A university laboratory studies how a prosthetic hand can grasp everyday things from a few simple commands. It needs a robot right hand, about the size of an adult's, that stands on a bench on top of its own controller box. The hand must close round objects nobody has measured, hold a 60 mm ball between thumb and two fingers, and tell the computer where and how hard each fingertip is pressed. Students will knock it and bend its fingers the wrong way, so it must survive that and be repairable with hand tools. It works indoors, in the dry.

The maker is a small prototype workshop. One technician assembles every hand, and special tooling for the whole product may cost €2,000 at most. Bought parts and outside work should stay under €1,200 a hand.

| Target | Value |
|---|---|
| Volume | 10 a year |
| Payload | 0.36 kg, shared by thumb, index and middle finger |
| Palm width | at most 90 mm |
| Height on the bench, fingers straight | at most 300 mm |
| Standing area, without plugs | at most 130 × 130 mm, not clamped down, payload in hand |
| Mass with box, without leads | at most 650 g |
| Open hand to fist | at most 2 s |
| Thumb swing round the palm's edge | at least 80° |
| Outward spread of index and little finger | at least 25° each |
| Touch | place and force, on all five fingertips |
| Supply | 12 V, at most 20 W, from a bench supply with two 4 mm plugs 19 mm apart |
| Computer link | USB |

**Design reasoning**

**What the payload asks of one finger**

Three digits share 0.36 kg, so each carries 0.12 kg, or 1.2 N. A finger in adult proportions has links of 38, 26 and 27 mm, and its pad's centre lies 82 mm from the knuckle. The knuckle therefore needs 1.2 N × 82 mm = 98 N mm. Closing such a finger into a fist takes in about 37 mm of tendon, which has to happen within 2 s.

**Three motors instead of six**

One motor per finger, plus two for the thumb, makes six. Four 12 × 10 mm gearmotors would even pull harder than I need: 0.1 N m on a 3.5 mm spool gives 29 N each. But each brings an encoder, a driver, a spool with two bearings and a home switch, and software must then balance the fingers. The cost aim decides against them. One 20 mm gearmotor bends all four fingers, and two small ones bend and swing the thumb.

The finger motor gives 0.25 N m at 60 rpm. On a spool of 4 mm radius that is 62 N, and 25 mm of cord a second, so a fist takes 1.5 s. A 3 mm spool would pull 83 N but need almost the full 2 s.

**Sharing one pull among four fingers**

When one finger meets the object, the others must go on closing. A tilting bar between two tendons 8 mm apart lets one lead the other by less than 8 mm, and a finger may need 37. Floating pulleys have no such limit. The winch pulls a main slider. Its pulley draws a balance cord to two more sliders, and each of those serves two fingers. They run side by side in lanes behind the palm cover.

Each tendon gets 62.5 / 4 = 15.6 N. I expect friction to leave two thirds, 10.4 N, with PTFE grease in every pulley's bore. The tendon passes the three joints at 12.5, 7.5 and 3.5 mm, falling roughly as the distances to the pad do (82, 44 and 18 mm), so a pinch doesn't curl the outer joints. A straight knuckle gets 10.4 × 12.5 = 130 N mm, less 13 for its elastics, against the 98 needed.

The cord is 0.8 mm braided polyethylene, good for 600 N, and about half that at a knot, against a peak of 125 N. The two balance idlers each carry the winch's whole pull, so their steel pins are pressed through two cheeks of the frame. The front cheek takes about 34 N over 2 × 4.35 mm, or 4 MPa.

**Joints that may be knocked apart**

With pinned joints, a 10 N sideways knock at the fingertip puts 10 × 91 / 16 = 57 N on each side of a 16 mm wide knuckle. Fifteen pinned joints would also need pins and springs. Instead, the links roll on each other on faces of 5 mm radius, held by two elastic cords. A hard knock opens the joint and the elastics draw it shut again. They also reopen the hand, so no second tendon is needed. Small teeth stop the faces from skidding, and wedge faces end the bend.

Index, ring and little finger also turn on steel pins at their roots. An elastic fans each one out. Its tendon, passing a 5 mm radius pulley on the pin, draws it in with 10.4 × 5 = 52 N mm. So the spread needs no motor.

**A thumb its own tendon cannot swing**

The thumb's carrier turns about an upright axis in a window at the palm's edge. Its tendon comes down that axis through a bored bush and turns outward over two pulleys, so its pull has no lever to swing the thumb. The sensor's wires leave the other way, through the hollow shaft.

The bending motor pulls 29 N. At 16 mm from the base joint that is 460 N mm before friction, against 1.2 N × 84 mm = 101 N mm. I expect about 4 N at the pad. At 112 mm from the axis, this loads the two ball bearings, 26 mm apart, with 17 N each. The upper one also takes the tendon's 29 N along the axis.

The swing motor drives through equal gears and can push 0.1 N m / 112 mm = 0.9 N sideways. A knock would reach its gearbox directly, so its gear sits in a disc-spring clutch that slips at 0.2 N m.

**Sparing the gearboxes**

At peak, 125 N of cord pull 11 mm in front of the finger motor's face would bend its shaft with 1.4 N m. So both spools run between two ball bearings in a barrel on the bracket, and the motor's shaft gives torque alone. The clutch's hub is borne in the same way. Each drive has a magnet and a Hall switch for its home position.

**Fingertips that feel**

A single force sensor per tip wouldn't say where the object presses. Each tip holds a board with nine photo-reflectors in a 3 × 3 grid. The silicone pad above has a cell over each one, whose white ceiling sinks under pressure. A bead round the pad's spigot buttons under a lip, so a worn pad pulls out by hand.

**Materials and processes for ten a year**

Injection moulds would exceed the tooling budget. An aluminium structure is too heavy: frame, cover, shell and brackets weigh an estimated 118 g, and with the same walls 2.7 times that takes the product past 650 g.

- Frame, back shell, roots, links, carrier, caps, sliders and brackets are sintered PA12. The digits' pieces lie on their side so that the rolling faces have no steps. Long channels get holes to let powder out. Bearing and pressed-pin seats are reamed or milled afterwards.
- The palm cover is printed in resin, which gives its thin rails a smooth face for the sliders.
- Box and bottom plate are PLA filament prints, the cheapest way to make large, lightly loaded pieces.
- Pulleys, gears and tendon bush are turned brass. Thumb shaft and clutch hub are stainless steel, and the spools are aluminium. Spools, shaft and bush are tumbled to spare cords and wires.
- Pads are pressed in simple two-part moulds, over a reflector cut from white silicone sheet.
- Sensor and controller boards are FR4, with their small parts soldered by reflow.

Motors, bearings, pins, screws, cords and the controller module are bought.

**Wires, lacing and repair**

Each sensor's four wires pass through the rolling centres, where bending doesn't change their length. They run beside the motor leads behind the palm's floor and go down through the neck.

Idlers and sliders go into the frame first, then the thumb's pivot, the two drive brackets and the finger roots. Each digit is laced from root to tip. The cords are tied with the digits straight, then cover, back shell and box close the hand. Seven screws open the cover and four the box. A broken link costs one print and a new lacing.

**Check against the brief**

- Volume: met; ten a year leave five weeks for each, and only the pads need moulds, and simple ones.
- Payload: to be tested. A straight finger presses with (130 − 13) / 82 = 1.4 N and the thumb matches two of them, so the pads need a friction coefficient of 3.5 / 5.6 = 0.63. The 60 mm ball, drawn between the three pads, goes into the same test.
- Palm width: met, 80 mm of 90.
- Height: met, about 266 mm of 300.
- Standing area: met, about 115 × 112 mm of 130 × 130, with the power switch. The ball hangs 28 mm in front of the front feet: 0.36 × 28 = 10 kg mm, against about 0.49 × 41 = 20 holding the box down.
- Mass: met on paper. The budget is 504 g with a trial ball; my sum of pieces and wires comes nearer 550 g, of 650. To be weighed.
- Fist: met if the motors hold 60 rpm under load, with 1.5 s for the fingers and 1.4 s for the thumb, of 2 s. To be timed.
- Thumb swing: met, 95° for 80°.
- Spread: met, 30° each for 25°.
- Touch: place met, with nine cells on each tip; force to be tested, once the pads are calibrated.
- Supply and link: plugs and link met, 20 W not shown. With 0.4 A in each of the three motors and 0.1 A for the electronics, the hand draws about 1.3 A, or 16 W, at rated torque. At the bridges' limits the motors draw more for about 5 s, and the 1.1 A fuse may trip at 1.3 A. The controller must cap their joint current, and the fuse must suit that cap. The sockets sit 19 mm apart. The link is micro USB.
- Knocks: to be tested, with fingers bent backwards too.
- Repair: met. Screws, knots and pads come undone with hand tools. Epoxy behind the thumb's three pulley pins would shut a worn pulley in for good, so these pins are pressed into reamed through holes. A 1.5 mm pin punch drives them out, the upper one through a hole in the palm's edge.
- Cost: not costed. Before release, bought parts and outside work must be priced against €1,200, and the pads' moulds against €2,000. Three motors, printed plastics and one pulley size in ten places serve it.

The weak spots are known. No drive has a brake, so gear friction and a limited current hold the grasp; how warm the stalled motors get has to be worked out. Dry pulleys would cost much of the fingertip force. With the knuckle at 90° and the rest of the finger straight, the elastics take 44 N mm and leave almost nothing over the payload's share, so if friction takes over a third, the elastics must be softened. Lacing is slow handwork, and nothing is sealed, which dry indoor use allows.

design.py (build123d, millimetres) builds the pieces and their assembly, and ends with product, the parts list, where each made piece names the folder of its shop programs. Its other words: bodies: what moves as one, the first standing still; joins: how the copies of a body hold; joints: a tree, each at 0 in the pose drawn; stops: copies that meet at the end of a range; couples: gears, screws, belts and cables; springs: their two ends; cables: drawn only; order: each copy with the way it comes from, and how far; show: about six seconds of the product at work; beside: lies by the product; yearly: how many are made in a year; spec: the ratings, loads, sizes and flows of such a product; drives: what moves each axis; tools: tool points with their payload; harnesses: wires and cables with their ends, holds and runs, cut to length. Part 1 of 3:

FILE: design.py
"""A printed, tendon-driven right hand with 19 joints and three motors, on its controller box."""
import functools
import math
from collections import namedtuple

from build123d import *


# Box
BOX_W, BOX_D, BOX_H = 115, 108, 37
BOX_WALL, BOX_ROOF, BOX_EDGE = 2, 3, 2.5  # wall and roof
NOTCH, EAR = 6.5, 1.8  # the recess down each corner, and the ear under its screw
PLATE_T, PLATE_FLOOR, PLATE_LIFT = 5, 3.2, 0.8  # heights of the plate's rim, floor and underside
FEET, BUMPER_D, BUMPER_H = [(x * 49.5, y * 41) for x in (-1, 1) for y in (-1, 1)], 8, 2.2  # rubber feet
CORNER_SCREWS = [(x * (BOX_W - NOTCH) / 2, y * (BOX_D - NOTCH) / 2) for x in (-1, 1) for y in (-1, 1)]
SOCKET_X, SWITCH_X, PANEL_Z = (42, 23), -32, 25  # supply sockets at the 19 mm of a double plug
SOCKET_HOLE, SWITCH_CUT, USB_CUT = 6.2, (13.7, 8.5), (12.6, 9)

# Controller
PCB_W, PCB_D, PCB_T, PCB_Y, PCB_Z = 92, 96, 1.6, 3, 6
PCB_HOLES = [(x, y) for x in (-41, 41) for y in (-43, 14)] + [(-18, 43), (22, 43)]
MODULE_X, MODULE_Y, MODULE_W, MODULE_L, MODULE_RISE = 2, 26, 18, 43, 2.5  # Arduino Nano Every, in the board's frame
SUPPLY_PORT, MOTOR_PORTS = (38, -10), [(x, -30) for x in (-12, 8, 28)]
SENSOR_PORTS = [(-34, y) for y in range(-34, 7, 10)]
HOME_PORTS = [(x, -40) for x, _ in MOTOR_PORTS]
SENSOR_NETS = ["+5V", "GND", "SDA", "SCL"]
USB_Y, USB_Z = PCB_Y + MODULE_Y + MODULE_L / 2 + 1, PCB_Z + PCB_T + MODULE_RISE + 2.9

# Palm: straight sides over half an ellipse
PALM_W, HEEL_Z, HEEL_H = 80, 79, 34
COVER_Y, FRONT_Y, REAR_Y = -12, -5, 19  # the cover's face, and the frame's two faces
WALL, ROOF_Z = 2, 140
COVER_EDGE, COVER_WALL = 3.5, 2
COVER_TOP = [(40, 146), (24, 153.5), (16, 158.5), (5, 158.5), (0, 153.2), (-18, 153.2), (-40, 144)]
COVER_FIELD = [(-31, 89), (9, 89), (9, 115), (31, 115), (31, 139), (-31, 139)]
SHELL_H, SHELL_TAPER, SHELL_ROUND, SHELL_WALL = 10.5, 2.8, 20, 1.6  # height at the heel, degrees, width of the rounding
SHELL_SLOT, SHELL_SLOT_AT = (15, 3), (18, 114.5)  # a loop of wire stands out of the back here
NECK_W, NECK_D, NECK_R = 45, 32, 14
NECK_Y = FRONT_Y + NECK_D / 2
NECK_SCREWS = [(x, NECK_Y + y) for x in (-15, 15) for y in (-6.5, 6.5)]
NECK_SLOT = (20, 12)
RIM_SCREWS = [(-35.5, 130.5), (35.5, 130.5), (-35.5, 82.5), (28.5, 61.5)]  # M2
SHELL_SCREWS = [(x, z) for (x, _), z in zip(RIM_SCREWS, (135, 137.5))] + RIM_SCREWS[2:]  # M2; the upper two clear the little finger's root and the thumb winch
BIG_SCREWS = [(0, 49.5), (-21, 146.5), (19.5, 148.5)]  # M2.5
COVER_SEAT, SHELL_SEAT = COVER_Y + 2.5, REAR_Y + 2.5  # where the heads bear
WINDOW_X, WINDOW_Y, WINDOW_Z = 15, 8.5, (86, 107)

# Digits. A link lies along z from its first contact line, with its back toward +y.
DIGIT_W, BACK, BACK_R, PALM_R, EDGE_R = 16, 3.5, 3.5, 5, 1.8
ROLL_R = 5
ROLL_TEETH, TOOTH_W = (8, 38), 6  # teeth at these angles on the rolling faces keep a joint from skidding
TOOTH, TOOTH_GAP = [(4.7, 7), (5.1, 7), (5.5, 5.5), (5.9, 2.5)], [(3.9, 8.5), (6, 8.5)]  # radius and half angle along a flank
LIGAMENT_FREE_D, LIGAMENT_D = 2, 1.6  # elastic cord, slack and as fitted: stretched by half it pulls with about 4.3 N
LIGAMENT_HOLE, LIGAMENT_X = 2, 4.6
# The ligaments leave a link over a lip close behind its end, so their arm grows as the joint bends: a knuckle reopens with 13 N mm straight and 44 at 90 degrees
LIGAMENT_LIP, LIP_SETBACK = 1.2, 1
TENDON_D, TENDON_HOLE, TENDON_LIP = 0.8, 1.6, 2  # braided polyethylene line of 600 N; the drive cord takes 125 N at most
LIGAMENT_BEND, TENDON_BEND, TENDON_AXIS = LIGAMENT_LIP + LIGAMENT_D / 2, TENDON_LIP + TENDON_D / 2, TENDON_LIP + TENDON_HOLE / 2
LEAD_HOLE = 2.8  # for the sensor's four wires
VENT_D, VENT_Y, VENT_SETBACK = 1.4, -1, 3.5  # a hole in each cheek lets the powder out of the ligament's channel
# A rolling joint: its range, the tendon's depth under the contact line and its offset beside the lead, and the ligaments' height over that line.
Roll = namedtuple("Roll", "name swing arm aside spring")
Link = namedtuple("Link", "length crest")
Tip = namedtuple("Tip", "length crest nose pad")
# The tendon's arms fall as the pad's levers do, so that a pinch doesn't curl the outer joints.
TIP_ROLL = Roll("tip joint", 80, 3.5, 4, 0.7)
FINGER_ROLLS = Roll("knuckle", 90, 12.5, 0, 1.5), Roll("middle joint", 90, 7.5, 0, 1.5), TIP_ROLL
THUMB_ROLLS = Roll("base joint", 80, 16, 0, 1.5), Roll("middle joint", 80, 8, 0, 1.5), TIP_ROLL
# At a tip joint the tendon spans free from this far before the contact line to this far beyond it, and lifts like a bowstring: its arm grows to 4.8 mm.
# In a fist 8.8 N bend the joint to its stop, and at 45 degrees the rated 10.4 N leave 1.9 N for the pad
BOW_SPAN = 9, 10
FINGER_LINKS = Link(38, 16.5), Link(26, 13.5), Tip(27, 12.5, 3.5, 3.2)
THUMB_LINKS = Link(39, 19.5), Link(27, 14.5), Tip(28, 11.5, 5.5, 5.5)
PAD_W, PAD_L, PAD_R, PAD_RIM_R = 14.5, 20, 5, 0.7
PAD_PLUG = 1.5  # the pad's spigot reaches this deep into the tip, onto the board
PAD_BARB, PAD_LIP = 0.6, 0.8  # a bead round the spigot buttons in under a lip
SENSOR_W, SENSOR_L, SENSOR_T, SENSOR_R = 11, 15, 0.8, 2.5
CELL_PITCH, CELL, SENSOR_LEAD_Y = (3.3, 4.2), (2.2, 2.8, 2), 5.2  # 3 x 3 optical cells
REFLECTOR, REFLECTOR_R, REFLECTOR_Z = (10, 12.5, 0.5), 1, CELL[2] - PAD_PLUG  # white sheet, moulded in as the cells' ceiling

# Finger roots
PITCH, ROOT_L, ROOT_SHOULDER, ROOT_HUB, LUG_R = 21, 21.5, 30, 5, 4.2
ROOT_Y, ROOT_WINDOW = (-2.7, 15.7), (0.2, 12.7)  # between the frame's lugs; between the root's cheeks
ROOT_ARCH, ROOT_SLOT, ROOT_FLARE = 6, 3, 3  # the room over the pin; the width of the tendon's way out of it, and the radius of its sides
SPREAD_PIN_D, SPREAD_PIN_L, SPREAD_PIN_Y = 3, 24, REAR_Y - 1
SLIP, RUNNING = 0.2, 0.3  # play in sintered nylon: for a pin that is pushed in, and for one that turns
# An elastic on the outer side of each pin fans the open hand: with 9 to 15 N mm on the index, 12 to 15 on the ring and 13 to 19 on the little finger.
# The tendon passes on the inner side, round a pulley on the pin. It draws the fingers together as its pull rises from 1.8 to 3.9 N,
# and at the rated pull holds each against the object with 52 N mm (78 without friction)
SPREAD_PULLEY_R, SPREAD_PULLEY_D, SPREAD_PULLEY_Y = 5, 11.2, 1.9
RETURN_X, RETURN_Y, RETURN_KNOT_Z, KNOT_D = 4.5, 4.5, 7.5, 3
EYE_Y, EYE_DROP, EYE_T = 6.5, 6, 2  # the elastic's eye in the frame, under the pin
KNUCKLE_Y = REAR_Y - BACK
Root = namedtuple("Root", "x z way swing")
ROOTS = {"index": Root(1.5 * PITCH, 147.5, 1, 30), "middle": Root(0.5 * PITCH, 152.5, 0, 0),
         "ring": Root(-0.5 * PITCH, 147.5, -1, 12), "little": Root(-1.5 * PITCH, 143.5, -1, 30)}
SPREADING = [name for name, root in ROOTS.items() if root.swing]

# Thumb carrier: it turns about an upright axis in the window
THUMB_X, THUMB_Y, THUMB_REACH, THUMB_BASE_Z, THUMB_RANGE = 27, 0, 28, 84, (-15, 80)
CARRIER_Z = WINDOW_Z[0] + 0.5, WINDOW_Z[1] - 0.5
TURN_PIN, GUIDE_PIN = (2.8, 99.1), (10.3, 101.2)  # distance from the axis, height
TENDON_PIN_L, THUMB_PULLEY_R, THUMB_PULLEY_D = 14, TURN_PIN[0], 6.6  # a pulley turns on each
CARRIER_EXIT, CARRIER_GROOVE = (10, 92.5), 22  # where the ligaments come out, and the slope of their groove
CARRIER_KNEE, CARRIER_SCREW_Z = (17.5, 89.5), 89.5
BEARING = 5, 11, 5  # 685 ZZ
LEDGE_T, CAP_SCREW_X, CAP_DEPTH, CAP_SEAT = 6, 8.7, 7.5, 4
LAND_W = PALM_W - 2 * (WALL + THUMB_X)
# The half seats and their lands are milled, the frame's two in one set-up. A cap centres on its ring, and nips it by this much before it lands
CAP_NIP, SEAT_RELIEF = 0.05, (11.8, 1.5)  # the relief lets the cutter run out before the shoulder
END_PLAY = 0.25  # at each end of the carrier, and over each spool
SHAFT_Z, SHAFT_BORE, SHAFT_MOUTH, SHAFT_FLAT = (70.5, 91.5), 2.7, 0.5, 0.5  # both mouths of the bore are rounded
BUSH_Z, BUSH_BORE = (102.7, 112), 1.5

# Drives
MODULE, TEETH, BACKLASH, GEAR_FACE, GEAR_L, GEAR_HUB, GEAR_SCREW_Z = 0.5, 36, 0.05, 3, 7, 10, 5
GEAR_ANGLE = 33  # from straight behind the thumb's axis to its motor
MESH_SET = 0.4  # the thumb motors' bracket slides this far each way, which sets the gears' distance by half as much
MICRO_W, MICRO_H, MICRO_L, MICRO_SHAFT, MICRO_PILOT, MICRO_HOLES, MICRO_PLATE, MICRO_SEAT = 12, 10, 32, 3, 4, 9, 2.4, 1.4
BIG_D, BIG_L, BIG_SHAFT, BIG_PILOT, BIG_HOLES, BIG_PLATE = 20, 50, 4, 7, 15, 2.5
HUB_GAP = 3.6  # from a motor's face to its spool or clutch
# The swing motor's gear is held between a flange and a disc spring. The nut is set so that it slips at 0.2 N m, before a knock on the thumb can strip the gearbox.
# The clutch's hub runs in a cage on the bracket, with a ball bearing on each side of the gear; the motor's shaft slides in its D bore.
# At the clutch's slip the teeth's 24 N open the mesh by 0.09 mm, of a working depth of 1 mm.
CLUTCH_D, CLUTCH_FLANGE, CLUTCH_L, CLUTCH_STEM, CLUTCH_PITCH = 9.5, (9.5, 11), 14.3, 6, 0.75
CLUTCH_BEARING = 5, 8, 2.5  # MR85 ZZ at the motor's end; the outboard one is the spools' size
CAGE_BORE, CAGE_WALL = 20, 2
DISC_SPRING, DISC_FITTED = (12.5, 6.2, 0.35), 0.5  # DIN 2093 C 12.5: 0.8 high when free, 150 N as fitted
TURN_MOTOR = (THUMB_X - MODULE * TEETH * math.sin(math.radians(GEAR_ANGLE)), THUMB_Y + MODULE * TEETH * math.cos(math.radians(GEAR_ANGLE)),
              SHAFT_Z[0] + GEAR_L - GEAR_FACE + CLUTCH_FLANGE[0] + HUB_GAP)
CAGE_Z = TURN_MOTOR[2] - HUB_GAP - CLUTCH_L, TURN_MOTOR[2] - HUB_GAP
# A spool runs between two ball bearings in a barrel on its motor's bracket. The motor's shaft floats in a D bore, and gives it torque alone.
Spool = namedtuple("Spool", "radius bore drum")  # radius to the middle of the cord; the height at which the drum begins
FINGER_SPOOL, THUMB_SPOOL = Spool(4, BIG_SHAFT + 0.1, 6.4), Spool(3.5, MICRO_SHAFT + 0.1, 4)
SPOOL_BEARING = 6, 10, 3  # MR106 ZZ
SPOOL_D, SPOOL_L, SPOOL_FLANGE, SPOOL_SHOULDER, DRUM_L = 9.5, 15.3, 0.7, (6.8, 0.3), 4.9
LEAVE_Z, ANCHOR_Z, DEAD_TURNS = 1.2, 4, 2.75  # where on the drum the cord leaves and where it is tied; the turns left on with the hand open
BARREL_R, BARREL_TOP = 7, HUB_GAP + SPOOL_L
# Each axis has a magnet and a Hall switch, which meet only at the low end of its range. The fingers' magnet rides on the main slider, and the swing's on its gear.
# The thumb's rides on a flag wheel geared down from its spool, which turns 300 degrees over the whole stroke.
MAGNET_D, MAGNET_T, MAGNET_SINK, HALL, HALL_SKIN = 2, 1, 1.2, (3, 4, 1.5), 0.8
SLIDER_MAGNET, FLAG_MAGNET_R, GEAR_MAGNET_R = (-2.8, -6.9), 5, 6.6
FLAG_MODULE, FLAG_TEETH, FLAG_FACE, FLAG_L, FLAG_HUB, FLAG_ASIDE = 0.4, (22, 38), 2, 2.4, 5, 1

# Differential: three floating pulleys side by side in lanes behind the cover
# Every pulley's bore, here, in the roots and in the thumb, is filled with PTFE grease before its pin goes in. Cords and the clutch's faces stay dry.
PULLEY_R, PULLEY_D, PULLEY_T, PULLEY_GROOVE, PULLEY_BORE, PIN_D = 4, 9.4, 3, 1.5, 2.05, 2
KEEPER_GAP, KEEPER_T = 0.3, 1.2  # a wall this near to a pulley's rim keeps a slack cord in the groove
CORD_Y, FLOOR_Y, FLOOR_T, FLOOR_X = -1.4, 3, 1.5, 11.5
FLOOR_PAD = 1.6  # the floor is this much thicker above and below the lanes, where the idlers pull on it
LANE_W, LANE_Z, LANE_RIB = 10.6, (62.5, 121.5), 2.2
LANE_REST = 0.5  # from a lane's end to its slider, hand open; 4 to 9 mm more than the stroke are left at the other end, for knots that settle
MAIN_X = -9.5
LANES = {"outer": MAIN_X - 3 * PULLEY_R, "main": MAIN_X, "inner": MAIN_X + 3 * PULLEY_R}
PAIRS = {"outer": ("little", "ring"), "inner": ("middle", "index")}
SLIDER_W, SLIDER_T, SLIDER_HEAD, SLIDER_TAIL, SLIDER_EYE = 10, 8.2, 5, 9, 7
MAIN_HOME_Z = LANE_Z[0] + LANE_REST + SLIDER_HEAD
FINGER_HOME = MAIN_X - SLIDER_MAGNET[0], FLOOR_Y + HALL_SKIN, MAIN_HOME_Z - SLIDER_MAGNET[1]
Idler = namedtuple("Idler", "x y z wrap")  # the cord lies on it between these angles, from +x toward +z
IDLER_SET = {"outer": [Idler(LANES["outer"] + PULLEY_R, CORD_Y, 57.5, (360, 180))], "inner": [Idler(LANES["inner"] - PULLEY_R, CORD_Y, 57.5, (180, 360))],
             "index": [Idler(LANES["inner"] + 2 * PULLEY_R, -0.5, 126, (180, 90)), Idler(ROOTS["index"].x - SPREAD_PULLEY_R - PULLEY_R, 0.7, 126 + 2 * PULLEY_R, (270, 360))],
             "ring": [Idler(-11.5, 0.9, 135, (174, 130))]}  # these three step the tendons back to the spread pulleys' plane
BALANCE_IDLERS, GUIDE_IDLERS = IDLER_SET["outer"] + IDLER_SET["inner"], IDLER_SET["index"] + IDLER_SET["ring"]
# Each balance idler carries the winch's whole pull. Its pin is pressed through both cheeks of a yoke in the frame, which are reamed in line: 4 MPa rated, 8 at peak.
BALANCE_PIN_Y, GUIDE_PIN_Y, PIN_SEAT = (-7.5, 6.5), (-2.5, 7.5), PIN_D - 0.03
DRIVE_IDLER, THUMB_IDLER = (MAIN_X, CORD_Y + PULLEY_R, 124), (THUMB_X, THUMB_Y + PULLEY_R, 119.5)
FORK_W, FORK_H, FORK_WINDOW = 8, 13, 6.6  # a fork's back is open between its cheeks, where the pulley leaves no room for a wall
LANE_TOPS = {"outer": LANE_Z[1] + 2, "main": DRIVE_IDLER[2] - 5.8, "inner": LANE_Z[1]}
FINGER_MOTOR = MAIN_X - FINGER_SPOOL.radius, 15, DRIVE_IDLER[2] + PULLEY_R - LEAVE_Z - FINGER_SPOOL.drum - HUB_GAP
BEND_MOTOR = THUMB_X + THUMB_SPOOL.radius, 15.6, THUMB_IDLER[2] + PULLEY_R - LEAVE_Z - THUMB_SPOOL.drum - HUB_GAP
FLAG_WHEEL = BEND_MOTOR[0] - FLAG_MODULE * sum(FLAG_TEETH) / 2, BEND_MOTOR[1], BEND_MOTOR[2] + BARREL_TOP - SPOOL_BEARING[2] - FLAG_L + FLAG_FACE  # its upper face
THUMB_HOME = FLAG_WHEEL[0] - FLAG_MAGNET_R, FLAG_WHEEL[1], FLAG_WHEEL[2] + 2 * SLIP + HALL_SKIN
FLAG_FORK_Z = FLAG_WHEEL[2] - FLAG_L - 1.3, BEND_MOTOR[2] + BARREL_TOP
POST_Y, FOOT_T = 10, 2.5  # the motor brackets stand on posts behind the floor
FINGER_POSTS = [(FINGER_MOTOR[0] + x, FINGER_MOTOR[2] - z) for x in (-13.5, 13.5) for z in (3.5, 15)]
THUMB_POSTS = [(6.8, 87), (6.8, 120)]
PEDESTAL, PEDESTAL_W, PEDESTAL_Y = (TURN_MOTOR[0], CAGE_Z[0] - 4), 14, 20.5  # a third post rises from the heel, right under the swing's gear
TIES = {"sensors": (-6.5, 57), "motors": (5, 57), "upper": (3.5, 131), "side": (-34, 114)}  # bridges behind the floor
TIE_RISE = 3.2
TIE_Y = FLOOR_Y + FLOOR_T + TIE_RISE
THUMB_TIE, MOTOR_TIE = (PEDESTAL[0], POST_Y - TIE_RISE, 64.5), (19, 25.4, 88.5)  # for the thumb's sensor lead, on the pedestal, and its bending motor's leads, on the bracket

# The grasp: spread or swing, then the three bends
POSE = {"index": (21, 39, 16, 9), "middle": (0, 42, 28, 13), "ring": (3, 78, 20, 7), "little": (28, 78, 16, 5), "thumb": (13, 47, 2, 1)}
DIGITS = list(POSE)
FINGER_SHUT, THUMB_SHUT = (0, 90, 85, 35), (30, 80, 25, 45)  # the poses that take in the most tendon: there the tips lie on the palm
BALL_D, BALL_AT = 60, (37.3, -68.9, 187.5)


def motor_nets(n):
    return [f"M{n}A", f"M{n}B", "+5V_AXES", f"ENC{n}A", f"ENC{n}B", "GND"]


def home_nets(n):
    return ["+5V_AXES", "GND", f"HOME{n}"]


def sin(degrees):
    return math.sin(math.radians(degrees))


def cos(degrees):
    return math.cos(math.radians(degrees))


def tan(degrees):
    return math.tan(math.radians(degrees))


# Features that many pieces share
CUT = Mode.SUBTRACT
X, Y, Z = Vector(1, 0, 0), Vector(0, 1, 0), Vector(0, 0, 1)
STANDING = (Align.CENTER, Align.CENTER, Align.MIN)


def block(x, y, z, mode=Mode.ADD):
    """A box between two values on each axis."""
    with Locations((sum(x) / 2, sum(y) / 2, sum(z) / 2)):
        Box(abs(x[1] - x[0]), abs(y[1] - y[0]), abs(z[1] - z[0]), mode=mode)


def rod(a, b, d, mode=Mode.ADD):
    """A boss or a hole from a to b."""
    way = Vector(b) - Vector(a)
    with Locations(Plane(a, z_dir=way)):
        Cylinder(d / 2, way.length, align=STANDING, mode=mode)


def rods_y(spots, y, d, mode=Mode.ADD):
    """Bosses or holes along y, at each (x, z)."""
    with Locations(*[(x, sum(y) / 2, z) for x, z in spots]):
        Cylinder(d / 2, abs(y[1] - y[0]), rotation=(90, 0, 0), mode=mode)


def rods_z(spots, z, d, mode=Mode.ADD):
    """Bosses or holes along z, at each (x, y)."""
    with Locations(*[(x, y, sum(z) / 2) for x, y in spots]):
        Cylinder(d / 2, abs(z[1] - z[0]), mode=mode)


def disc(z, d, mode=Mode.ADD):
    rods_z([(0, 0)], z, d, mode)


def about(middle, width):
    return middle - width / 2, middle + width / 2


def face_at(y):
    """A sketch plane with x and z as in the product."""
    return Plane.XZ.offset(-y)


def slot_x(corners, x, width, mode=CUT):
    """Cuts or adds an outline in (y, z) over a width about x."""
    with BuildSketch(Plane.YZ.offset(x)) as outline:
        with BuildLine():
            Polyline(*corners, close=True)
        make_face()
    extrude(outline.sketch, amount=width / 2, both=True, mode=mode)


# Digits
def wedge(roll, depth):
    """How far a joint's wedge face lies behind its contact line, at that depth."""
    return (depth - ROLL_R * tan(roll.swing / 4)) * tan(roll.swing / 2)


def tendon_lip(roll, z, way):
    """The centre of the round lip over which the tendon leaves a link. The link lies toward way from its contact line at z."""
    depth = roll.arm + TENDON_BEND
    if roll != TIP_ROLL:
        return Vector(roll.aside, -depth, z + way * wedge(roll, depth))
    if way < 0:
        return Vector(roll.aside, -depth, z - BOW_SPAN[0])
    return Vector(roll.aside, TENDON_BEND - roll.arm, z + BOW_SPAN[1] - TENDON_BEND)  # in a tip the tendon passes under its lip, and turns up to its knot


def ligament_lip(roll, x, z, way):
    return Vector(x, roll.spring - LIGAMENT_BEND, z + way * LIP_SETBACK)


def over(lip, radius, angle=0):
    """A point round a lip, at an angle from +y toward +z."""
    return lip + (Y * cos(angle) + Z * sin(angle)) * radius


def slope(a, b):
    """The angle round a lip at which a cord leaves it, if it runs along the line from a to b."""
    return math.degrees(math.atan2(a.Y - b.Y, b.Z - a.Z))


def ligament_mouth(roll, x, z, way):
    return over(ligament_lip(roll, x, z, way), LIGAMENT_LIP + LIGAMENT_HOLE / 2)


def rolling_end(roll, z, way, depth):
    """Draws a link's end: the shoulder that stops extension, the rolling arc, and the wedge that stops flexion."""
    arc = [(-ROLL_R * sin(a), z + way * ROLL_R * (1 - cos(a))) for a in (0, roll.swing / 4, roll.swing / 2)]
    foot = (-depth, z + way * wedge(roll, depth))
    Line((BACK, z), arc[0])
    ThreePointArc(*arc)
    Line(arc[-1], foot)
    return foot


def bent_channel(lip, radius, d, angles, width=0):
    """A channel's turn round a lip of that radius."""
    with BuildSketch(Plane(Location(lip, (min(angles), 0, 0)))) as section:
        with Locations((0, radius + d / 2)):
            SlotOverall(max(width, d + 0.2), d + 0.1)
    revolve(section.sketch, Axis(lip, X), max(angles) - min(angles), mode=CUT)


def dress_end(roll, z, way, rise=0):
    """Gives a link's near end its teeth, or its far end their gaps; rounds the ligaments' lips, and opens the lead's channel toward the palm."""
    for angle in ROLL_TEETH:
        flank = TOOTH if way > 0 else TOOTH_GAP
        corners = [(r, angle - half) for r, half in flank] + [(r, angle + half) for r, half in reversed(flank)]
        outline = [(-r * sin(a), z + way * (ROLL_R - r * cos(a))) for r, a in corners]
        if way < 0:
            slot_x(outline, 0, TOOTH_W + 2 * SLIP)
        else:
            slot_x(outline, 0, TOOTH_W, Mode.ADD)
    for x in (-LIGAMENT_X, LIGAMENT_X):
        bent_channel(ligament_lip(roll, x, z, way), LIGAMENT_LIP, LIGAMENT_HOLE, (0, -way * 80))
    slot_x([(1, z - way), (1, z + way * (8 - rise)), (-1.5 - rise, z + way * 8), (-3, z + way * 4), (-7, z - way)], 0, LEAD_HOLE + 0.2)


def channel(a, b, d, past=2):
    """A hole through a and b that runs out past both."""
    step = (Vector(b) - Vector(a)).normalized() * past
    rod(Vector(a) - step, Vector(b) + step, d, CUT)


def bow_slot(lip, corners):
    """The slot in which the tendon lifts: an outline through these corners, less the lip."""
    with BuildSketch(Plane.YZ.offset(lip.X)) as outline:
        with BuildLine():
            Polyline(*[(p.Y, p.Z) for p in (lip, *corners)], close=True)
        make_face()
        with Locations((lip.Y, lip.Z)):
            Circle(TENDON_LIP, mode=CUT)
    extrude(outline.sketch, amount=TENDON_HOLE / 2 + 0.1, both=True, mode=CUT)


def digit_bar(z0, z1, crest):
    """The rounded section of a digit."""
    with BuildPart() as bar:
        with BuildSketch(Plane.XY.offset(z0)) as section:
            with Locations((0, (BACK - crest) / 2)):
                Rectangle(DIGIT_W, BACK + crest)
            fillet(section.vertices().group_by(Axis.Y)[-1], BACK_R)
            fillet(section.vertices().group_by(Axis.Y)[0], PALM_R)
        extrude(amount=z1 - z0)
    return bar.part


def side_edges(part):
    """The edges of a link's two cheeks, but for those along its back."""
    cheeks = part.faces().filter_by(Axis.X)
    return [e for f in cheeks for e in f.edges() if e.center().Y < BACK - 0.01]


def phalanx(link, near, far):
    with BuildPart() as piece:
        with BuildSketch(Plane.YZ) as side:
            with BuildLine():
                Line(rolling_end(near, 0, 1, link.crest), rolling_end(far, link.length, -1, link.crest))
                Line((BACK, 0), (BACK, link.length))
            make_face()
            crest = link.length - wedge(near, link.crest) - wedge(far, link.crest)
            fillet(side.vertices().group_by(Axis.X)[0], min(crest, 8))
        extrude(amount=DIGIT_W / 2, both=True)
        fillet(side_edges(piece), EDGE_R)
        add(digit_bar(-1, link.length + 1, link.crest + 0.3), mode=Mode.INTERSECT)
        for x in (-LIGAMENT_X, LIGAMENT_X):
            end = ligament_mouth(far, x, link.length, -1)
            channel(ligament_mouth(near, x, 0, 1), end, LIGAMENT_HOLE)
            rod((x, end.Y, link.length - VENT_SETBACK), (2 * x, VENT_Y, link.length - VENT_SETBACK), VENT_D, CUT)
        dress_end(near, 0, 1)
        dress_end(far, link.length, -1)
        disc((0, link.length), LEAD_HOLE, CUT)
        lips = tendon_lip(near, 0, 1), tendon_lip(far, link.length, -1)
        start, end = [over(lip, TENDON_AXIS, slope(*lips)) for lip in lips]
        channel(start + (start - end) / 2, end, TENDON_HOLE, 0.2)
        bent_channel(lips[0], TENDON_LIP, TENDON_HOLE, (slope(*lips), -60))
        lip = lips[1]
        if far == TIP_ROLL:
            roof, sill = [over(lip, TENDON_LIP + TENDON_HOLE + 0.1, angle) for angle in (slope(*lips), 0)], over(lip, TENDON_LIP, 50)
            bow_slot(lip, [*roof, roof[1] + Z * BOW_SPAN[0], over(sill, BOW_SPAN[0], 140), sill])
        else:
            bent_channel(lip, TENDON_LIP, TENDON_HOLE, (slope(*lips), 60))
            rods_z([(end.X, lip.Y + TENDON_AXIS)], (lip.Z, link.length), TENDON_HOLE, CUT)
    return piece.part


def pad_seat(tip, roll):
    """The sloping face under a pad: y toward the nose, z out of the link."""
    heel, nose = Vector(0, -tip.crest, wedge(roll, tip.crest)), Vector(0, -tip.nose, tip.length)
    along = (nose - heel).normalized()
    return Plane((heel + nose) / 2, x_dir=(1, 0, 0), z_dir=Vector(1, 0, 0).cross(along))


LIGAMENT_EXIT, CHEEK_GROOVE = Vector(DIGIT_W / 2, -0.5, 6), 7  # on each cheek of a tip, and the length of the groove in which the cord goes on
TENDON_KNOT = Vector(TIP_ROLL.aside, 0.5, BOW_SPAN[1])  # at the foot of a well in the tip's back, where the tendon is tied and set
SENSOR_ROOM_Z = 12.3


def round_sensor(margin):
    """The sensor board's outline, widened all round."""
    RectangleRounded(SENSOR_W + 2 * margin, SENSOR_L + 2 * margin, SENSOR_R + margin)


def tip_link(tip, roll):
    seat, depth, far = pad_seat(tip, roll), tip.crest + PALM_R, tip.length + PALM_R
    with BuildPart() as heel:  # the cheeks blend into the rolling end, as on the other links
        with BuildSketch(Plane.YZ):
            with BuildLine():
                Polyline(rolling_end(roll, 0, 1, depth), (-depth, far), (BACK + 1, far), (BACK + 1, 0), (BACK, 0))
            make_face()
        extrude(amount=DIGIT_W / 2, both=True)
        fillet(side_edges(heel), EDGE_R)
    with BuildPart() as piece:
        with BuildSketch(Plane.YZ):
            with BuildLine():
                Polyline(rolling_end(roll, 0, 1, tip.crest), (-tip.nose, tip.length), (-tip.nose, tip.length + 1), (BACK + 1, tip.length + 1), (BACK + 1, 0), (BACK, 0))
            make_face()
        extrude(amount=DIGIT_W, both=True)
        with BuildPart(mode=Mode.INTERSECT) as nail:
            with BuildSketch(face_at(BACK)) as plan:
                with Locations((0, (tip.length - 5) / 2)):
                    Rectangle(DIGIT_W, tip.length + 5)
                fillet(plan.vertices().group_by(Axis.Y)[-1], PAD_R + 0.5)
            extrude(amount=BACK + tip.crest + 1)
            fillet(nail.faces().sort_by(Axis.Y)[-1].edges().sort_by(Axis.Z)[1:], BACK_R)
        fillet(piece.faces().filter_by(seat).sort_by(Axis.Y)[0].edges(), PAD_RIM_R)
        add(heel.part, mode=Mode.INTERSECT)
        with BuildSketch(seat):  # the board's seat
            round_sensor(SLIP)
        extrude(amount=-PAD_PLUG - SENSOR_T, mode=CUT)
        with BuildSketch(seat.offset(-PAD_LIP)):  # the groove for the pad's bead
            round_sensor(SLIP + PAD_BARB + 0.1)
        extrude(amount=PAD_LIP - PAD_PLUG - SLIP, mode=CUT)
        with BuildSketch(seat):  # room for the converter
            round_sensor(-0.6)
        extrude(amount=-PAD_PLUG - SENSOR_T - 1.4, mode=CUT)
        under = [seat.from_local_coords((0, y, -3)) for y in (SENSOR_L / 2 - 0.8, 2.5 - SENSOR_L / 2)]
        slot_x([(1.6, SENSOR_ROOM_Z), (1.6, tip.length - 6), *[(p.Y, p.Z) for p in under], (-7, SENSOR_ROOM_Z)], 0, 6)
        dress_end(roll, 0, 1)
        disc((0, SENSOR_ROOM_Z + 1), LEAD_HOLE, CUT)
        lip = tendon_lip(roll, 0, 1)
        roof, sill = over(lip, TENDON_LIP, 185), [over(lip, TENDON_LIP + TENDON_HOLE - 0.2, angle) for angle in (85, 120)]
        bow_slot(lip, [*sill, over(sill[1], BOW_SPAN[1] + 2, 225), over(roof, BOW_SPAN[1], 272), roof])
        rods_y([(TENDON_KNOT.X, TENDON_KNOT.Z)], (TENDON_KNOT.Y - KNOT_D / 2, BACK + 1), KNOT_D + 0.4, CUT)
        for way in (-1, 1):
            y = ligament_mouth(roll, 0, 0, 1).Y
            rods_z([(way * LIGAMENT_X, y)], (0, LIGAMENT_EXIT.Z + 0.3), LIGAMENT_HOLE, CUT)
            rod((way * (LIGAMENT_X - 0.7), y, LIGAMENT_EXIT.Z), (way * (LIGAMENT_EXIT.X + 1), LIGAMENT_EXIT.Y - 0.4, LIGAMENT_EXIT.Z), LIGAMENT_HOLE + 0.2, CUT)
            rods_z([(way * (LIGAMENT_EXIT.X - 0.2), LIGAMENT_EXIT.Y)], (LIGAMENT_EXIT.Z, LIGAMENT_EXIT.Z + CHEEK_GROOVE), LIGAMENT_FREE_D, CUT)
    return piece.part


def make_proximal_link():
    return phalanx(FINGER_LINKS[0], *FINGER_ROLLS[:2])


def make_middle_link():
    return phalanx(FINGER_LINKS[1], *FINGER_ROLLS[1:])


def make_finger_tip():
    return tip_link(FINGER_LINKS[2], FINGER_ROLLS[2])


def make_thumb_base_link():
    return phalanx(THUMB_LINKS[0], *THUMB_ROLLS[:2])


def make_thumb_middle_link():
    return phalanx(THUMB_LINKS[1], *THUMB_ROLLS[1:])


def make_thumb_tip():
    return tip_link(THUMB_LINKS[2], THUMB_ROLLS[2])


def make_reflector():
    with BuildPart() as piece:
        with BuildSketch():
            RectangleRounded(*REFLECTOR[:2], REFLECTOR_R)
        extrude(amount=REFLECTOR[2])
    return piece.part


def pad(tip):
    with BuildPart() as piece:
        with BuildSketch():
            RectangleRounded(PAD_W, PAD_L, PAD_R)
        extrude(amount=tip.pad)
        fillet(piece.edges().group_by(Axis.Z)[-1], 0.8 * tip.pad)
        with BuildSketch():
            round_sensor(SLIP)
        extrude(amount=-PAD_LIP)
        with BuildSketch(Plane.XY.offset(-PAD_LIP)):
            round_sensor(SLIP + PAD_BARB)
        extrude(amount=PAD_LIP - PAD_PLUG)
        chamfer(piece.edges().group_by(Axis.Z)[0], 0.4)
        with BuildSketch(Plane.XY.offset(-PAD_PLUG)):  # a cell over each reflex sensor, whose ceiling sinks under pressure
            with GridLocations(*CELL_PITCH, 3, 3):
                RectangleRounded(*CELL[:2], 0.5)
        extrude(amount=CELL[2], mode=CUT)
        with Locations((0, 0, REFLECTOR_Z)):
            add(make_reflector(), mode=CUT)
    return piece.part


def make_finger_pad():
    return pad(FINGER_LINKS[2])


def make_thumb_pad():
    return pad(THUMB_LINKS[2])


def make_sensor_board():
    with BuildPart() as piece:
        with BuildSketch():
            round_sensor(0)
        extrude(amount=SENSOR_T)
    return piece.part


# A finger's two ligaments are one cord. In the root it turns toward the palm, and its bight lies in a groove across the wedge face, above the tendon.
KNUCKLE = FINGER_ROLLS[0]
BIGHT_Y, BIGHT_Z, BIGHT_TURN, BIGHT_ARC = -6.9, -6, 3, 45
BIGHT_R = LIGAMENT_X / sin(BIGHT_ARC)
BIGHT_AT = Pos(0, BIGHT_Y, BIGHT_Z) * Rot(KNUCKLE.swing / 2, 0, 0) * Pos(0, BIGHT_R * cos(BIGHT_ARC), 0) * Rot(0, 0, -90)
KNUCKLE_LIP, KNUCKLE_SLOPE, ROOT_SLOPE = tendon_lip(KNUCKLE, 0, -1), -12, -17  # the tendon's slopes to the lip, in the fixed root and in a spreading one
THROAT = Plane(over(KNUCKLE_LIP, TENDON_LIP + 0.05, ROOT_SLOPE), x_dir=X, z_dir=over(Vector(), -1, ROOT_SLOPE))


def bight_turn(x):
    """The centre about which the ligament turns in a root."""
    return Vector(x, ligament_mouth(KNUCKLE, x, 0, -1).Y, BIGHT_Z) + (Z - Y) * (BIGHT_TURN + LIGAMENT_HOLE / 2)


@functools.cache
def knuckle_post(foot, front):
    """A finger's root with the knuckle's contact line at the origin: foot high, front deep."""
    with BuildPart() as post:
        with BuildSketch(Plane.YZ):
            with BuildLine():
                Polyline(rolling_end(KNUCKLE, 0, -1, front), (-front, -foot), (BACK, -foot), (BACK, 0))
            make_face()
        extrude(amount=DIGIT_W / 2, both=True)
        fillet([e for e in side_edges(post) if e.center().Y > -front + 0.01 and e.center().Z > -foot + 0.01], EDGE_R)
        add(digit_bar(-foot - 1, 1, front + 2 * PALM_R), mode=Mode.INTERSECT)
        for x in (-LIGAMENT_X, LIGAMENT_X):
            turn = bight_turn(x)
            rods_z([(x, ligament_mouth(KNUCKLE, x, 0, -1).Y)], (turn.Z - 0.2, 0), LIGAMENT_HOLE, CUT)
            bent_channel(turn, BIGHT_TURN, LIGAMENT_HOLE, (-90, 0))
            rods_y([(x, BIGHT_Z)], (-front, turn.Y + 0.2), LIGAMENT_HOLE, CUT)
        with Locations(BIGHT_AT * Rot(0, 0, -BIGHT_ARC)):
            Torus(BIGHT_R, LIGAMENT_HOLE / 2 + 0.1, major_angle=2 * BIGHT_ARC, align=None, mode=CUT)
        dress_end(KNUCKLE, 0, -1)
        bent_channel(KNUCKLE_LIP, TENDON_LIP, TENDON_HOLE, (KNUCKLE_SLOPE - 8, 60), ROOT_SLOT)
        rods_z([(0, KNUCKLE_LIP.Y + TENDON_AXIS)], (KNUCKLE_LIP.Z, 0), TENDON_HOLE, CUT)
    return post.part


def make_finger_root():
    top = Vector(0, KNUCKLE_Y, ROOT_L)
    with BuildPart() as piece:
        with Locations(top):
            add(knuckle_post(ROOT_L, KNUCKLE_Y - ROOT_Y[0]))
        with BuildSketch(face_at(0)):  # the shoulders that end the spread
            Polygon((0, 0), (-DIGIT_W, DIGIT_W * tan(ROOT_SHOULDER)), (-DIGIT_W, -1), (DIGIT_W, -1), (DIGIT_W, DIGIT_W * tan(ROOT_SHOULDER)), align=None)
        extrude(amount=REAR_Y + 1, both=True, mode=CUT)
        rods_y([(0, 0)], ROOT_Y, 2 * ROOT_HUB)
        block(about(0, 2 * ROOT_HUB + 2.4), ROOT_WINDOW, (-ROOT_HUB, ROOT_ARCH), CUT)  # tendon and lead pass the pin here
        rods_y([(0, 0)], (SPREAD_PULLEY_Y + PULLEY_T / 2 + SLIP, ROOT_WINDOW[1]), SPREAD_PIN_D + 2.2)  # keeps the pulley by the front cheek
        rods_y([(0, 0)], (ROOT_Y[1], REAR_Y + 1), 2 * LUG_R + 0.8, CUT)
        rods_y([(0, 0)], ROOT_Y, SPREAD_PIN_D + RUNNING, CUT)
        with BuildSketch(Plane(top + THROAT.origin, x_dir=X, z_dir=THROAT.z_dir)):  # flared, as the tendon comes in from the pulley's side
            with Locations((0, -1.5)):
                Rectangle(ROOT_SLOT + 1.5 * ROOT_FLARE, 4)
            with GridLocations(ROOT_SLOT + 2 * ROOT_FLARE + 0.1, 0, 2, 1):
                Circle(ROOT_FLARE, mode=CUT)
        extrude(amount=-TENDON_HOLE, mode=CUT)
        wells = [(-RETURN_X, RETURN_Y), (RETURN_X, RETURN_Y)]  # one root serves both sides of the hand
        rods_z(wells, (0, RETURN_KNOT_Z), LIGAMENT_HOLE, CUT)
        rods_z(wells, (RETURN_KNOT_Z, ROOT_L), KNOT_D + 0.4, CUT)
        slot_x([(KNUCKLE_Y + 1, 15.5), (KNUCKLE_Y, 11), (ROOT_WINDOW[1] - 0.3, 5.5), (8.5, 5.5), (KNUCKLE_Y - 3.2, 12), (KNUCKLE_Y - 2, 17)], 0, LEAD_HOLE + 0.2)
    return piece.part


CARRIER_BORE = BEARING[0] - 0.04  # a press fit for shaft and bush


def on_carrier(x, reach, z):
    """A point of the carrier in its own frame, which is that of the thumb's first joint."""
    return Vector(x, THUMB_BASE_Z - z, reach - THUMB_REACH)


def make_thumb_carrier():
    def flat(reach, z):
        return tuple(on_carrier(0, reach, z))[1:]

    def upright(z, d, mode=Mode.ADD):
        rod(on_carrier(0, 0, z[0]), on_carrier(0, 0, z[1]), d, mode)

    def plan(width):
        with BuildSketch(face_at(BACK + 1)) as outline:
            SlotCenterToCenter(2 * THUMB_REACH, width, rotation=90)
        return outline.sketch

    low, high = CARRIER_Z
    half = DIGIT_W / 2
    with BuildPart() as groove:
        with Locations(Location(on_carrier(0, *CARRIER_EXIT), (-CARRIER_GROOVE, 0, 0)) * Pos(0, 0, -11)):
            Box(DIGIT_W + 2, 3.2, 25)
        extrude(plan(DIGIT_W - 3.4), amount=30, mode=CUT)
    with BuildPart() as piece:
        with BuildSketch(Plane.YZ) as side:
            with BuildLine():
                brow = rolling_end(THUMB_ROLLS[0], 0, -1, high - THUMB_BASE_Z)
                Polyline(brow, flat(-half - 2, high), flat(-half - 2, low), flat(17, low), (BACK, -6), (BACK, 0))
            make_face()
            fillet(side.vertices().sort_by_distance((*brow, 0))[0], 4)
        extrude(amount=half, both=True)
        fillet([e for f in piece.faces().filter_by(Axis.X) for e in f.edges()], 1)
        extrude(plan(DIGIT_W), amount=30, mode=Mode.INTERSECT)
        add(groove.part, mode=CUT)
        upright((WINDOW_Z[0] + END_PLAY, WINDOW_Z[1] - END_PLAY), 6.8)  # shoulders for the inner rings
        upright(WINDOW_Z, CARRIER_BORE, CUT)  # reamed in one pass, so that shaft and bush are in line
        rod(on_carrier(0, 0, CARRIER_SCREW_Z), on_carrier(-half, 0, CARRIER_SCREW_Z), 2.7, CUT)
        rod(on_carrier(4.6 - half, 0, CARRIER_SCREW_Z), on_carrier(-half, 0, CARRIER_SCREW_Z), 3.5, CUT)
        with BuildSketch(Plane.YZ):  # the pulleys' room, whose walls keep the tendon on them
            with BuildLine() as way_in:
                Polyline(flat(*TURN_PIN), flat(*GUIDE_PIN), flat(THUMB_REACH, GUIDE_PIN[1]))
            SlotArc(way_in.wire(), THUMB_PULLEY_D + 2 * KEEPER_GAP)
        extrude(amount=PULLEY_T / 2 + SLIP, both=True, mode=CUT)
        slot_x([flat(0, 91.8), flat(0, 94.7), flat(4, 94.7), flat(8, 95.7), flat(21, 89), flat(24, 86),
                flat(22, 84.2), flat(17, 87.6), flat(12, 89), flat(6, 91.8)], 0, LEAD_HOLE + 0.2)  # the lead's way
        for reach, z in (TURN_PIN, GUIDE_PIN):
            rod(on_carrier(-half, reach, z), on_carrier(half, reach, z), PIN_SEAT, CUT)  # right through, for reamer and punch
        for way in (-1, 1):
            exit_ = on_carrier(way * LIGAMENT_X, *CARRIER_EXIT)
            knee = on_carrier(way * LIGAMENT_X, *CARRIER_KNEE)
            mouth = ligament_mouth(THUMB_ROLLS[0], way * LIGAMENT_X, 0, -1)
            rods_z([(mouth.X, mouth.Y)], (-ROLL_R - 0.5, 0), LIGAMENT_HOLE, CUT)
            channel((mouth.X, mouth.Y - 0.5, -ROLL_R), knee, LIGAMENT_HOLE + 0.1, 0.3)
            channel(knee, exit_, LIGAMENT_HOLE + 0.3, 0.3)
            rod(exit_ - Vector(way * 1.2, 0, 0), exit_ + Vector(way * 4, 0, 0), 2.4, CUT)
        dress_end(THUMB_ROLLS[0], 0, -1, rise=3.5)
    return piece.part


# Palm
def palm_outline(plane, top, inset=0.0):
    """The palm seen from the front, up to the corners listed in top, from right to left."""
    half = PALM_W / 2 - inset
    with BuildSketch(plane) as outline:
        with Locations((0, HEEL_Z)):
            Ellipse(half, HEEL_H - inset)
            Rectangle(PALM_W + 2, HEEL_H + 2, align=(Align.CENTER, Align.MIN), mode=CUT)
        Polygon((-half, HEEL_Z), (half, HEEL_Z), *top, align=None)
    return outline.sketch


def level(z, inset=0.0):
    return [(PALM_W / 2 - inset, z), (inset - PALM_W / 2, z)]


def frame_top():
    """The frame's upper edge: a vee at each spreading root, whose flanks are its two stops."""
    corners = []
    for root in (ROOTS[name] for name in SPREADING):
        reach = min(9, PALM_W / 2 - abs(root.x))
        right, left = [(root.x + side * reach, root.z + reach * tan(ROOT_SHOULDER - root.swing * (side == root.way))) for side in (1, -1)]
        corners += [right, (root.x, root.z), left]
    return corners


PIVOTS = [(ROOTS[name].x, ROOTS[name].z) for name in SPREADING]
RETURN_EYES = {name: Vector(ROOTS[name].x + ROOTS[name].way * RETURN_X, EYE_Y, ROOTS[name].z - EYE_DROP) for name in SPREADING}
MIDDLE_TOP = Vector(ROOTS["middle"].x, KNUCKLE_Y, ROOTS["middle"].z + ROOT_L)
MIDDLE_TENDON = Vector(5.5, 0.8, ROOF_Z)
LEDGES = [(WINDOW_Z[0], -1), (WINDOW_Z[1], 1)]  # sill and lintel: the face in the window, and the way away from it
CAP_SCREWS = [(THUMB_X + x, z + way * LEDGE_T / 2) for z, way in LEDGES for x in (-CAP_SCREW_X, CAP_SCREW_X)]


def bearing_seat(x, y, z, way):
    """The seat of one of the thumb's bearings, from its face at z toward way."""
    rods_z([(x, y)], (z, z + way * BEARING[2]), BEARING[1], CUT)
    rods_z([(x, y)], (z + way * (BEARING[2] - SEAT_RELIEF[1]), z + way * BEARING[2]), SEAT_RELIEF[0], CUT)
    rods_z([(x, y)], (z, z + way * LEDGE_T), BEARING[1] - 2, CUT)

def make_palm_frame():
    half, back = PALM_W / 2, FLOOR_Y + FLOOR_T
    inside = half - WALL
    with BuildPart() as neck:
        with BuildSketch(Plane.XY.offset(BOX_H)):
            with Locations((0, NECK_Y)):
                RectangleRounded(NECK_W, NECK_D, NECK_R)
        extrude(amount=16)
        extrude(palm_outline(face_at(REAR_Y), level(ROOF_Z, -0.3), -0.3), amount=NECK_D, dir=(0, 1, 0), mode=CUT)  # saddle for the back shell
    with BuildPart() as floor:  # it parts the differential from the motors
        extrude(palm_outline(face_at(FLOOR_Y - FLOOR_PAD), level(ROOF_Z + 1, 1), 1), amount=FLOOR_PAD + FLOOR_T, dir=(0, 1, 0))
        block((-half, half), (0, FLOOR_Y), LANE_Z, CUT)
        block((FLOOR_X, half), (0, REAR_Y), (0, WINDOW_Z[0] - LEDGE_T), CUT)
        block((FLOOR_X, half), (0, REAR_Y), (WINDOW_Z[1] + LEDGE_T, LANE_Z[1]), CUT)
    pocket, balance = PULLEY_D + 2 * KEEPER_GAP, [(idler.x, idler.z) for idler in BALANCE_IDLERS]
    with BuildPart() as heel:  # the balance idlers' yoke, and the pedestal that also keeps the clutch in its cage
        block(about(MAIN_X, 4 * PULLEY_R + pocket + 6), (FRONT_Y, FLOOR_Y), (BOX_H, LANE_Z[0] - 0.5))
        block(about(PEDESTAL[0], PEDESTAL_W), (POST_Y, PEDESTAL_Y), (BOX_H, CAGE_Z[0] - END_PLAY))
        block((PEDESTAL[0], half), (POST_Y, REAR_Y), (BOX_H, CAGE_Z[0] - 2))
        rods_z([TURN_MOTOR[:2]], (CAGE_Z[0] - 0.7, CAGE_Z[0]), SPOOL_BEARING[1] - 1.6, CUT)
        extrude(palm_outline(face_at(FRONT_Y), level(ROOF_Z, 1), 1), amount=NECK_D, dir=(0, 1, 0), mode=Mode.INTERSECT)
        block((-half, half), (REAR_Y, PEDESTAL_Y), (BOX_H, PEDESTAL[1] - 5), CUT)
    with BuildPart() as piece:
        extrude(palm_outline(face_at(FRONT_Y), frame_top()), amount=REAR_Y - FRONT_Y, dir=(0, 1, 0))
        add(neck.part)
        with Locations(MIDDLE_TOP):
            add(knuckle_post(ROOT_L + 1, KNUCKLE_Y - FRONT_Y))
        extrude(palm_outline(face_at(FRONT_Y), level(ROOF_Z, WALL), WALL), amount=REAR_Y - FRONT_Y, dir=(0, 1, 0), mode=CUT)
        add([floor.part, heel.part])

        # The thumb's bay, with half a bearing seat in sill and lintel
        block((WINDOW_X - 1.5, inside), (FRONT_Y, WINDOW_Y + 1.3), (WINDOW_Z[0] - LEDGE_T, WINDOW_Z[1] + LEDGE_T))
        block((WINDOW_X, half), (FRONT_Y, WINDOW_Y), WINDOW_Z, CUT)
        for z, way in LEDGES:
            block(about(THUMB_X, LAND_W), (FRONT_Y, THUMB_Y), (z, z + way * LEDGE_T), CUT)
            bearing_seat(THUMB_X, THUMB_Y, z, way)
        rods_z([TURN_MOTOR[:2]], (WINDOW_Z[0] - LEDGE_T, CAGE_Z[1] + 0.4), 13.2, CUT)  # room for the clutch's nut and inner bearing

        # Lanes, idler seats, screw columns, posts and tie bridges
        block(about(MAIN_X, 9 * PULLEY_R + 1.4), (FLOOR_Y - LANE_RIB, FLOOR_Y), (LANE_Z[0] - 1.2, LANE_Z[1] + 1.2))
        for lane, x in LANES.items():
            block(about(x, LANE_W), (FRONT_Y, FLOOR_Y), (LANE_Z[0], LANE_TOPS[lane]), CUT)
        x, y, z = FINGER_HOME
        block((x - HALL[0] / 2, x + 4.5), (y, back), about(z, HALL[1] + SLIP), CUT)  # the Hall switch's seat
        with BuildSketch(face_at(FRONT_Y)):
            with Locations((MAIN_X, balance[0][1])):
                SlotCenterToCenter(4 * PULLEY_R, 8)
        extrude(amount=FRONT_Y - BALANCE_PIN_Y[0])
        rods_y(balance, (back, BALANCE_PIN_Y[1]), 5.5)
        with BuildSketch(face_at(CORD_Y)):
            with Locations(*[(x, z + pocket / 2) for x, z in balance]):
                SlotCenterToCenter(pocket, pocket, rotation=90)
        extrude(amount=PULLEY_T / 2 + END_PLAY, both=True, mode=CUT)
        for x, y, z, (start, end) in GUIDE_IDLERS:  # keepers
            with BuildSketch(face_at(FLOOR_Y)):
                with BuildLine() as arc:
                    CenterArc((x, z), (pocket + KEEPER_T) / 2, start, end - start)
                SlotArc(arc.wire(), KEEPER_T)
            extrude(amount=FLOOR_Y - y + PULLEY_T / 2)
        # Each fork's back bears on its winch's barrel, so that the cord's pull doesn't bend the bracket.
        for (x, y, z), motor in ((DRIVE_IDLER, FINGER_MOTOR), (THUMB_IDLER, BEND_MOTOR)):
            cheeks = x - FORK_W / 2, x + FORK_W / 2 + KEEPER_T
            block(cheeks, (y - PIN_D, back), (z - pocket / 2 - 0.8, z + FORK_H / 2))
            block(cheeks, (back, motor[1] - BARREL_R), about(z, FORK_H))
            rod((x - PULLEY_T / 2 - 0.25, y, z), (x + PULLEY_T / 2 + 0.25, y, z), pocket, CUT)
            block(about(x, PULLEY_T + 0.5), (FRONT_Y, y), about(z, pocket), CUT)
            block(about(x, PULLEY_T + 0.5), (y, motor[1] - BARREL_R), about(z, FORK_WINDOW), CUT)
            rods_y([(x, z + PULLEY_R)], (y, REAR_Y), 2.4, CUT)
            rod((x - FORK_W / 2, y, z), (x + FORK_W / 2, y, z), PIN_SEAT if x == THUMB_X else PIN_D + SLIP, CUT)
            top = motor[2] + BARREL_TOP + END_PLAY  # a web over the upper bearing's outer ring keeps the spool in its barrel
            block(about(motor[0], 2 * BARREL_R + 1), about(motor[1], 3), (top, ROOF_Z))
            rods_z([motor[:2]], (top, top + 0.6), SPOOL_BEARING[1] - 1.6, CUT)
        block((MAIN_X - 14, MAIN_X - FORK_W / 2), (0, back), about(DRIVE_IDLER[2], 3.2), CUT)  # the pin's way in
        rod((THUMB_X + FORK_W / 2, *THUMB_IDLER[1:]), (half + 1, *THUMB_IDLER[1:]), PIN_D + 2 * SLIP, CUT)  # reamer, pin and punch reach the thumb's fork through the palm's edge
        for x, y, z, _ in GUIDE_IDLERS:
            seat = y + PULLEY_T / 2 + SLIP
            rods_y([(x, z)], (FRONT_Y, seat + 0.3), pocket, CUT)
            rods_y([(x, z)], (seat, GUIDE_PIN_Y[1]), 5.5)
            rods_y([(x, z)], GUIDE_PIN_Y, PIN_SEAT, CUT)
        rods_y(balance, BALANCE_PIN_Y, PIN_SEAT, CUT)
        rods_y(RIM_SCREWS[2:], (FRONT_Y, REAR_Y), 6.4)
        rods_y(RIM_SCREWS[:2] + BIG_SCREWS[:1], (FRONT_Y, back), 6.4)
        rods_y(SHELL_SCREWS[:2], (REAR_Y - 7.5, REAR_Y), 6.4)
        rods_y(BIG_SCREWS[1:], (FRONT_Y, ROOT_Y[0] - 0.3), 6.4)
        rods_y(FINGER_POSTS + THUMB_POSTS, (back, POST_Y), 6)
        block((THUMB_POSTS[0][0], WINDOW_X - 1), (back, WINDOW_Y + 1.3), (WINDOW_Z[0] - LEDGE_T + 2, THUMB_POSTS[0][1] + 2))  # braces the lower post on the sill
        for x, z in TIES.values():
            block(about(x, 3), (back, TIE_Y), about(z, 6.4))
            block(about(x, 3), (back, TIE_Y - 1.4), about(z, 3.4), CUT)
        x, y, z = THUMB_TIE
        block(about(x, 6.4), (y, POST_Y), about(z, 3))
        block(about(x, 3.4), (y + 1.4, POST_Y), about(z, 3), CUT)

        # Sockets of the spreading roots, and the ways through the middle one
        for y in ((FRONT_Y, ROOT_Y[0] - 0.3), (ROOT_Y[1] + 0.3, REAR_Y)):
            rods_y(PIVOTS, y, 2 * LUG_R)
        rods_y(PIVOTS, (ROOT_Y[0] - 0.3, ROOT_Y[1] + 0.3), 2 * ROOT_HUB + 1.2, CUT)
        for x, z in PIVOTS:
            block(about(x, 11), (ROOT_Y[0] - 0.3, ROOT_WINDOW[1] + 1), (ROOF_Z - 1, z), CUT)
            block(about(x, SPREAD_PULLEY_D + 1), (SPREAD_PULLEY_Y - PULLEY_T / 2 - 0.6, back), (z - 8.5, z + ROOT_ARCH), CUT)  # the pulley's room, open through the floor
        block(about(ROOTS["little"].x + SPREAD_PULLEY_R, 2.5), (0, FLOOR_Y), (LANE_TOPS["outer"] + 4, ROOF_Z), CUT)  # the little finger's tendon rises to it here
        for name, (x, y, z) in RETURN_EYES.items():  # each elastic's room and eye
            block((x, x + ROOTS[name].way * 2.7), (RETURN_Y - 1, y + 1.2), (z, z + 2 * EYE_DROP), CUT)
            block(about(x, 4.4), (back - 1, y + 2), (z - EYE_T, z))
            rods_z([(x, y)], (z - EYE_T, z), LIGAMENT_HOLE, CUT)
        rods_y(PIVOTS, (FRONT_Y, SPREAD_PIN_Y), SPREAD_PIN_D + SLIP, CUT)
        rods_y(PIVOTS, (SPREAD_PIN_Y, REAR_Y), 1.6, CUT)  # for a punch
        channel(over(MIDDLE_TOP + KNUCKLE_LIP, TENDON_AXIS, KNUCKLE_SLOPE), MIDDLE_TENDON, TENDON_HOLE + 0.2, 0.5)
        channel(MIDDLE_TOP + Vector(0, -0.6, -8), (MIDDLE_TOP.X, KNUCKLE_Y - 4, ROOF_Z), LEAD_HOLE + 0.4)

        # Holes for the inserts, and the harness's way through the neck
        rods_y(RIM_SCREWS, (FRONT_Y, FRONT_Y + 5.5), 3, CUT)
        rods_y(SHELL_SCREWS, (REAR_Y - 5.5, REAR_Y), 3, CUT)
        rods_y(BIG_SCREWS, (FRONT_Y, FRONT_Y + 5.5), 3.5, CUT)
        rods_y(CAP_SCREWS, (THUMB_Y, THUMB_Y + 5.5), 3, CUT)
        rods_y(FINGER_POSTS + THUMB_POSTS, (POST_Y - 5.2, POST_Y), 3, CUT)
        rods_y([PEDESTAL], (PEDESTAL_Y - 5.2, PEDESTAL_Y), 3, CUT)
        rods_z(NECK_SCREWS, (BOX_H, BOX_H + 7), 4, CUT)
        with BuildSketch(Plane.XY.offset(BOX_H)):
            with Locations((0, NECK_Y)):
                SlotOverall(*NECK_SLOT)
        extrude(amount=13, mode=CUT)
    return piece.part


def make_palm_cover():
    inner = COVER_Y + COVER_WALL
    with BuildPart() as room:
        extrude(palm_outline(face_at(inner), level(ROOF_Z, WALL), WALL), amount=FRONT_Y - inner, dir=(0, 1, 0))
        fillet(room.faces().sort_by(Axis.Y)[0].edges(), COVER_EDGE - COVER_WALL)
        rods_y(RIM_SCREWS + BIG_SCREWS[:1], (inner, FRONT_Y), 7.6, CUT)
        rods_y(PIVOTS, (inner, FRONT_Y), 2 * LUG_R, CUT)
        block((WINDOW_X - 1.5, WINDOW_X), (inner, FRONT_Y), (WINDOW_Z[0] - 1.5, WINDOW_Z[1] + 1.5), CUT)
        block((WINDOW_X, PALM_W), (inner, THUMB_Y - CAP_DEPTH - 0.3), (WINDOW_Z[0] - 1.5, WINDOW_Z[1] + 1.5), CUT)
    with BuildPart() as piece:
        with BuildSketch(face_at(COVER_Y)) as outline:
            add(palm_outline(Plane.XY, COVER_TOP))
            fillet([v for v in outline.vertices() if v.Y > ROOF_Z], COVER_EDGE + 1)
        extrude(amount=FRONT_Y - COVER_Y, dir=(0, 1, 0))
        fillet(piece.faces().sort_by(Axis.Y)[0].edges(), COVER_EDGE)
        add(room.part, mode=CUT)
        with BuildSketch(face_at(COVER_Y)) as field:
            Polygon(*COVER_FIELD, align=None)
            fillet(field.vertices(), 3)
        extrude(amount=0.5, dir=(0, 1, 0), mode=CUT)
        block((WINDOW_X, PALM_W), (COVER_Y, FRONT_Y), WINDOW_Z, CUT)
        for x in LANES.values():  # rails that keep the sliders in their lanes, and the pins in the sliders
            for side in (-3, 0, 3):
                block(about(x + side, 1.2), (inner, CORD_Y - SLIDER_T / 2 - RUNNING), LANE_Z)
        for x, y, z, _ in GUIDE_IDLERS:  # bosses keep these idlers on their pins, and stand clear of the pins themselves
            rods_y([(x, z)], (inner, y - PULLEY_T / 2 - RUNNING), 5.5)
            rods_y([(x, z)], (GUIDE_PIN_Y[0] - 1, y), PIN_D + 1.2, CUT)
        rods_y(PIVOTS, (SPREAD_PIN_Y - SPREAD_PIN_L - 0.4, FRONT_Y), SPREAD_PIN_D + 0.5, CUT)  # the cover keeps the pins in
        rods_y(PIVOTS, (COVER_Y, FRONT_Y), 2.4, CUT)
        for spots, hole, head in ((RIM_SCREWS, 2.4, 4.2), (BIG_SCREWS, 2.9, 5)):
            rods_y(spots, (COVER_Y, FRONT_Y), hole, CUT)
            rods_y(spots, (COVER_Y, COVER_SEAT), head, CUT)
    return piece.part


def shell_body(wall):
    """The back of the hand: the palm's outline drawn in along a quarter ellipse, lower toward the knuckles."""
    top = ROOTS["little"].z - wall
    sections = []
    for angle in (0, 16, 32, 48, 64, 80):
        rise, drawn = sin(angle) / sin(80), (SHELL_ROUND - wall) * (1 - cos(angle))
        tilt = Pos(0, REAR_Y + (SHELL_H - wall) * rise, HEEL_Z) * Rot(SHELL_TAPER * rise, 0, 0) * Pos(0, 0, -HEEL_Z)
        with BuildSketch(Plane(tilt * Location(Plane.XZ))) as section:
            add(palm_outline(Plane.XY, level(top - drawn / 2, wall + drawn), wall + drawn))
            fillet(section.vertices().group_by(Axis.Y)[-1], 3 - wall + drawn / 3)
        sections.append(section.sketch)
    with BuildPart() as body:
        loft(sections)
    return body.part
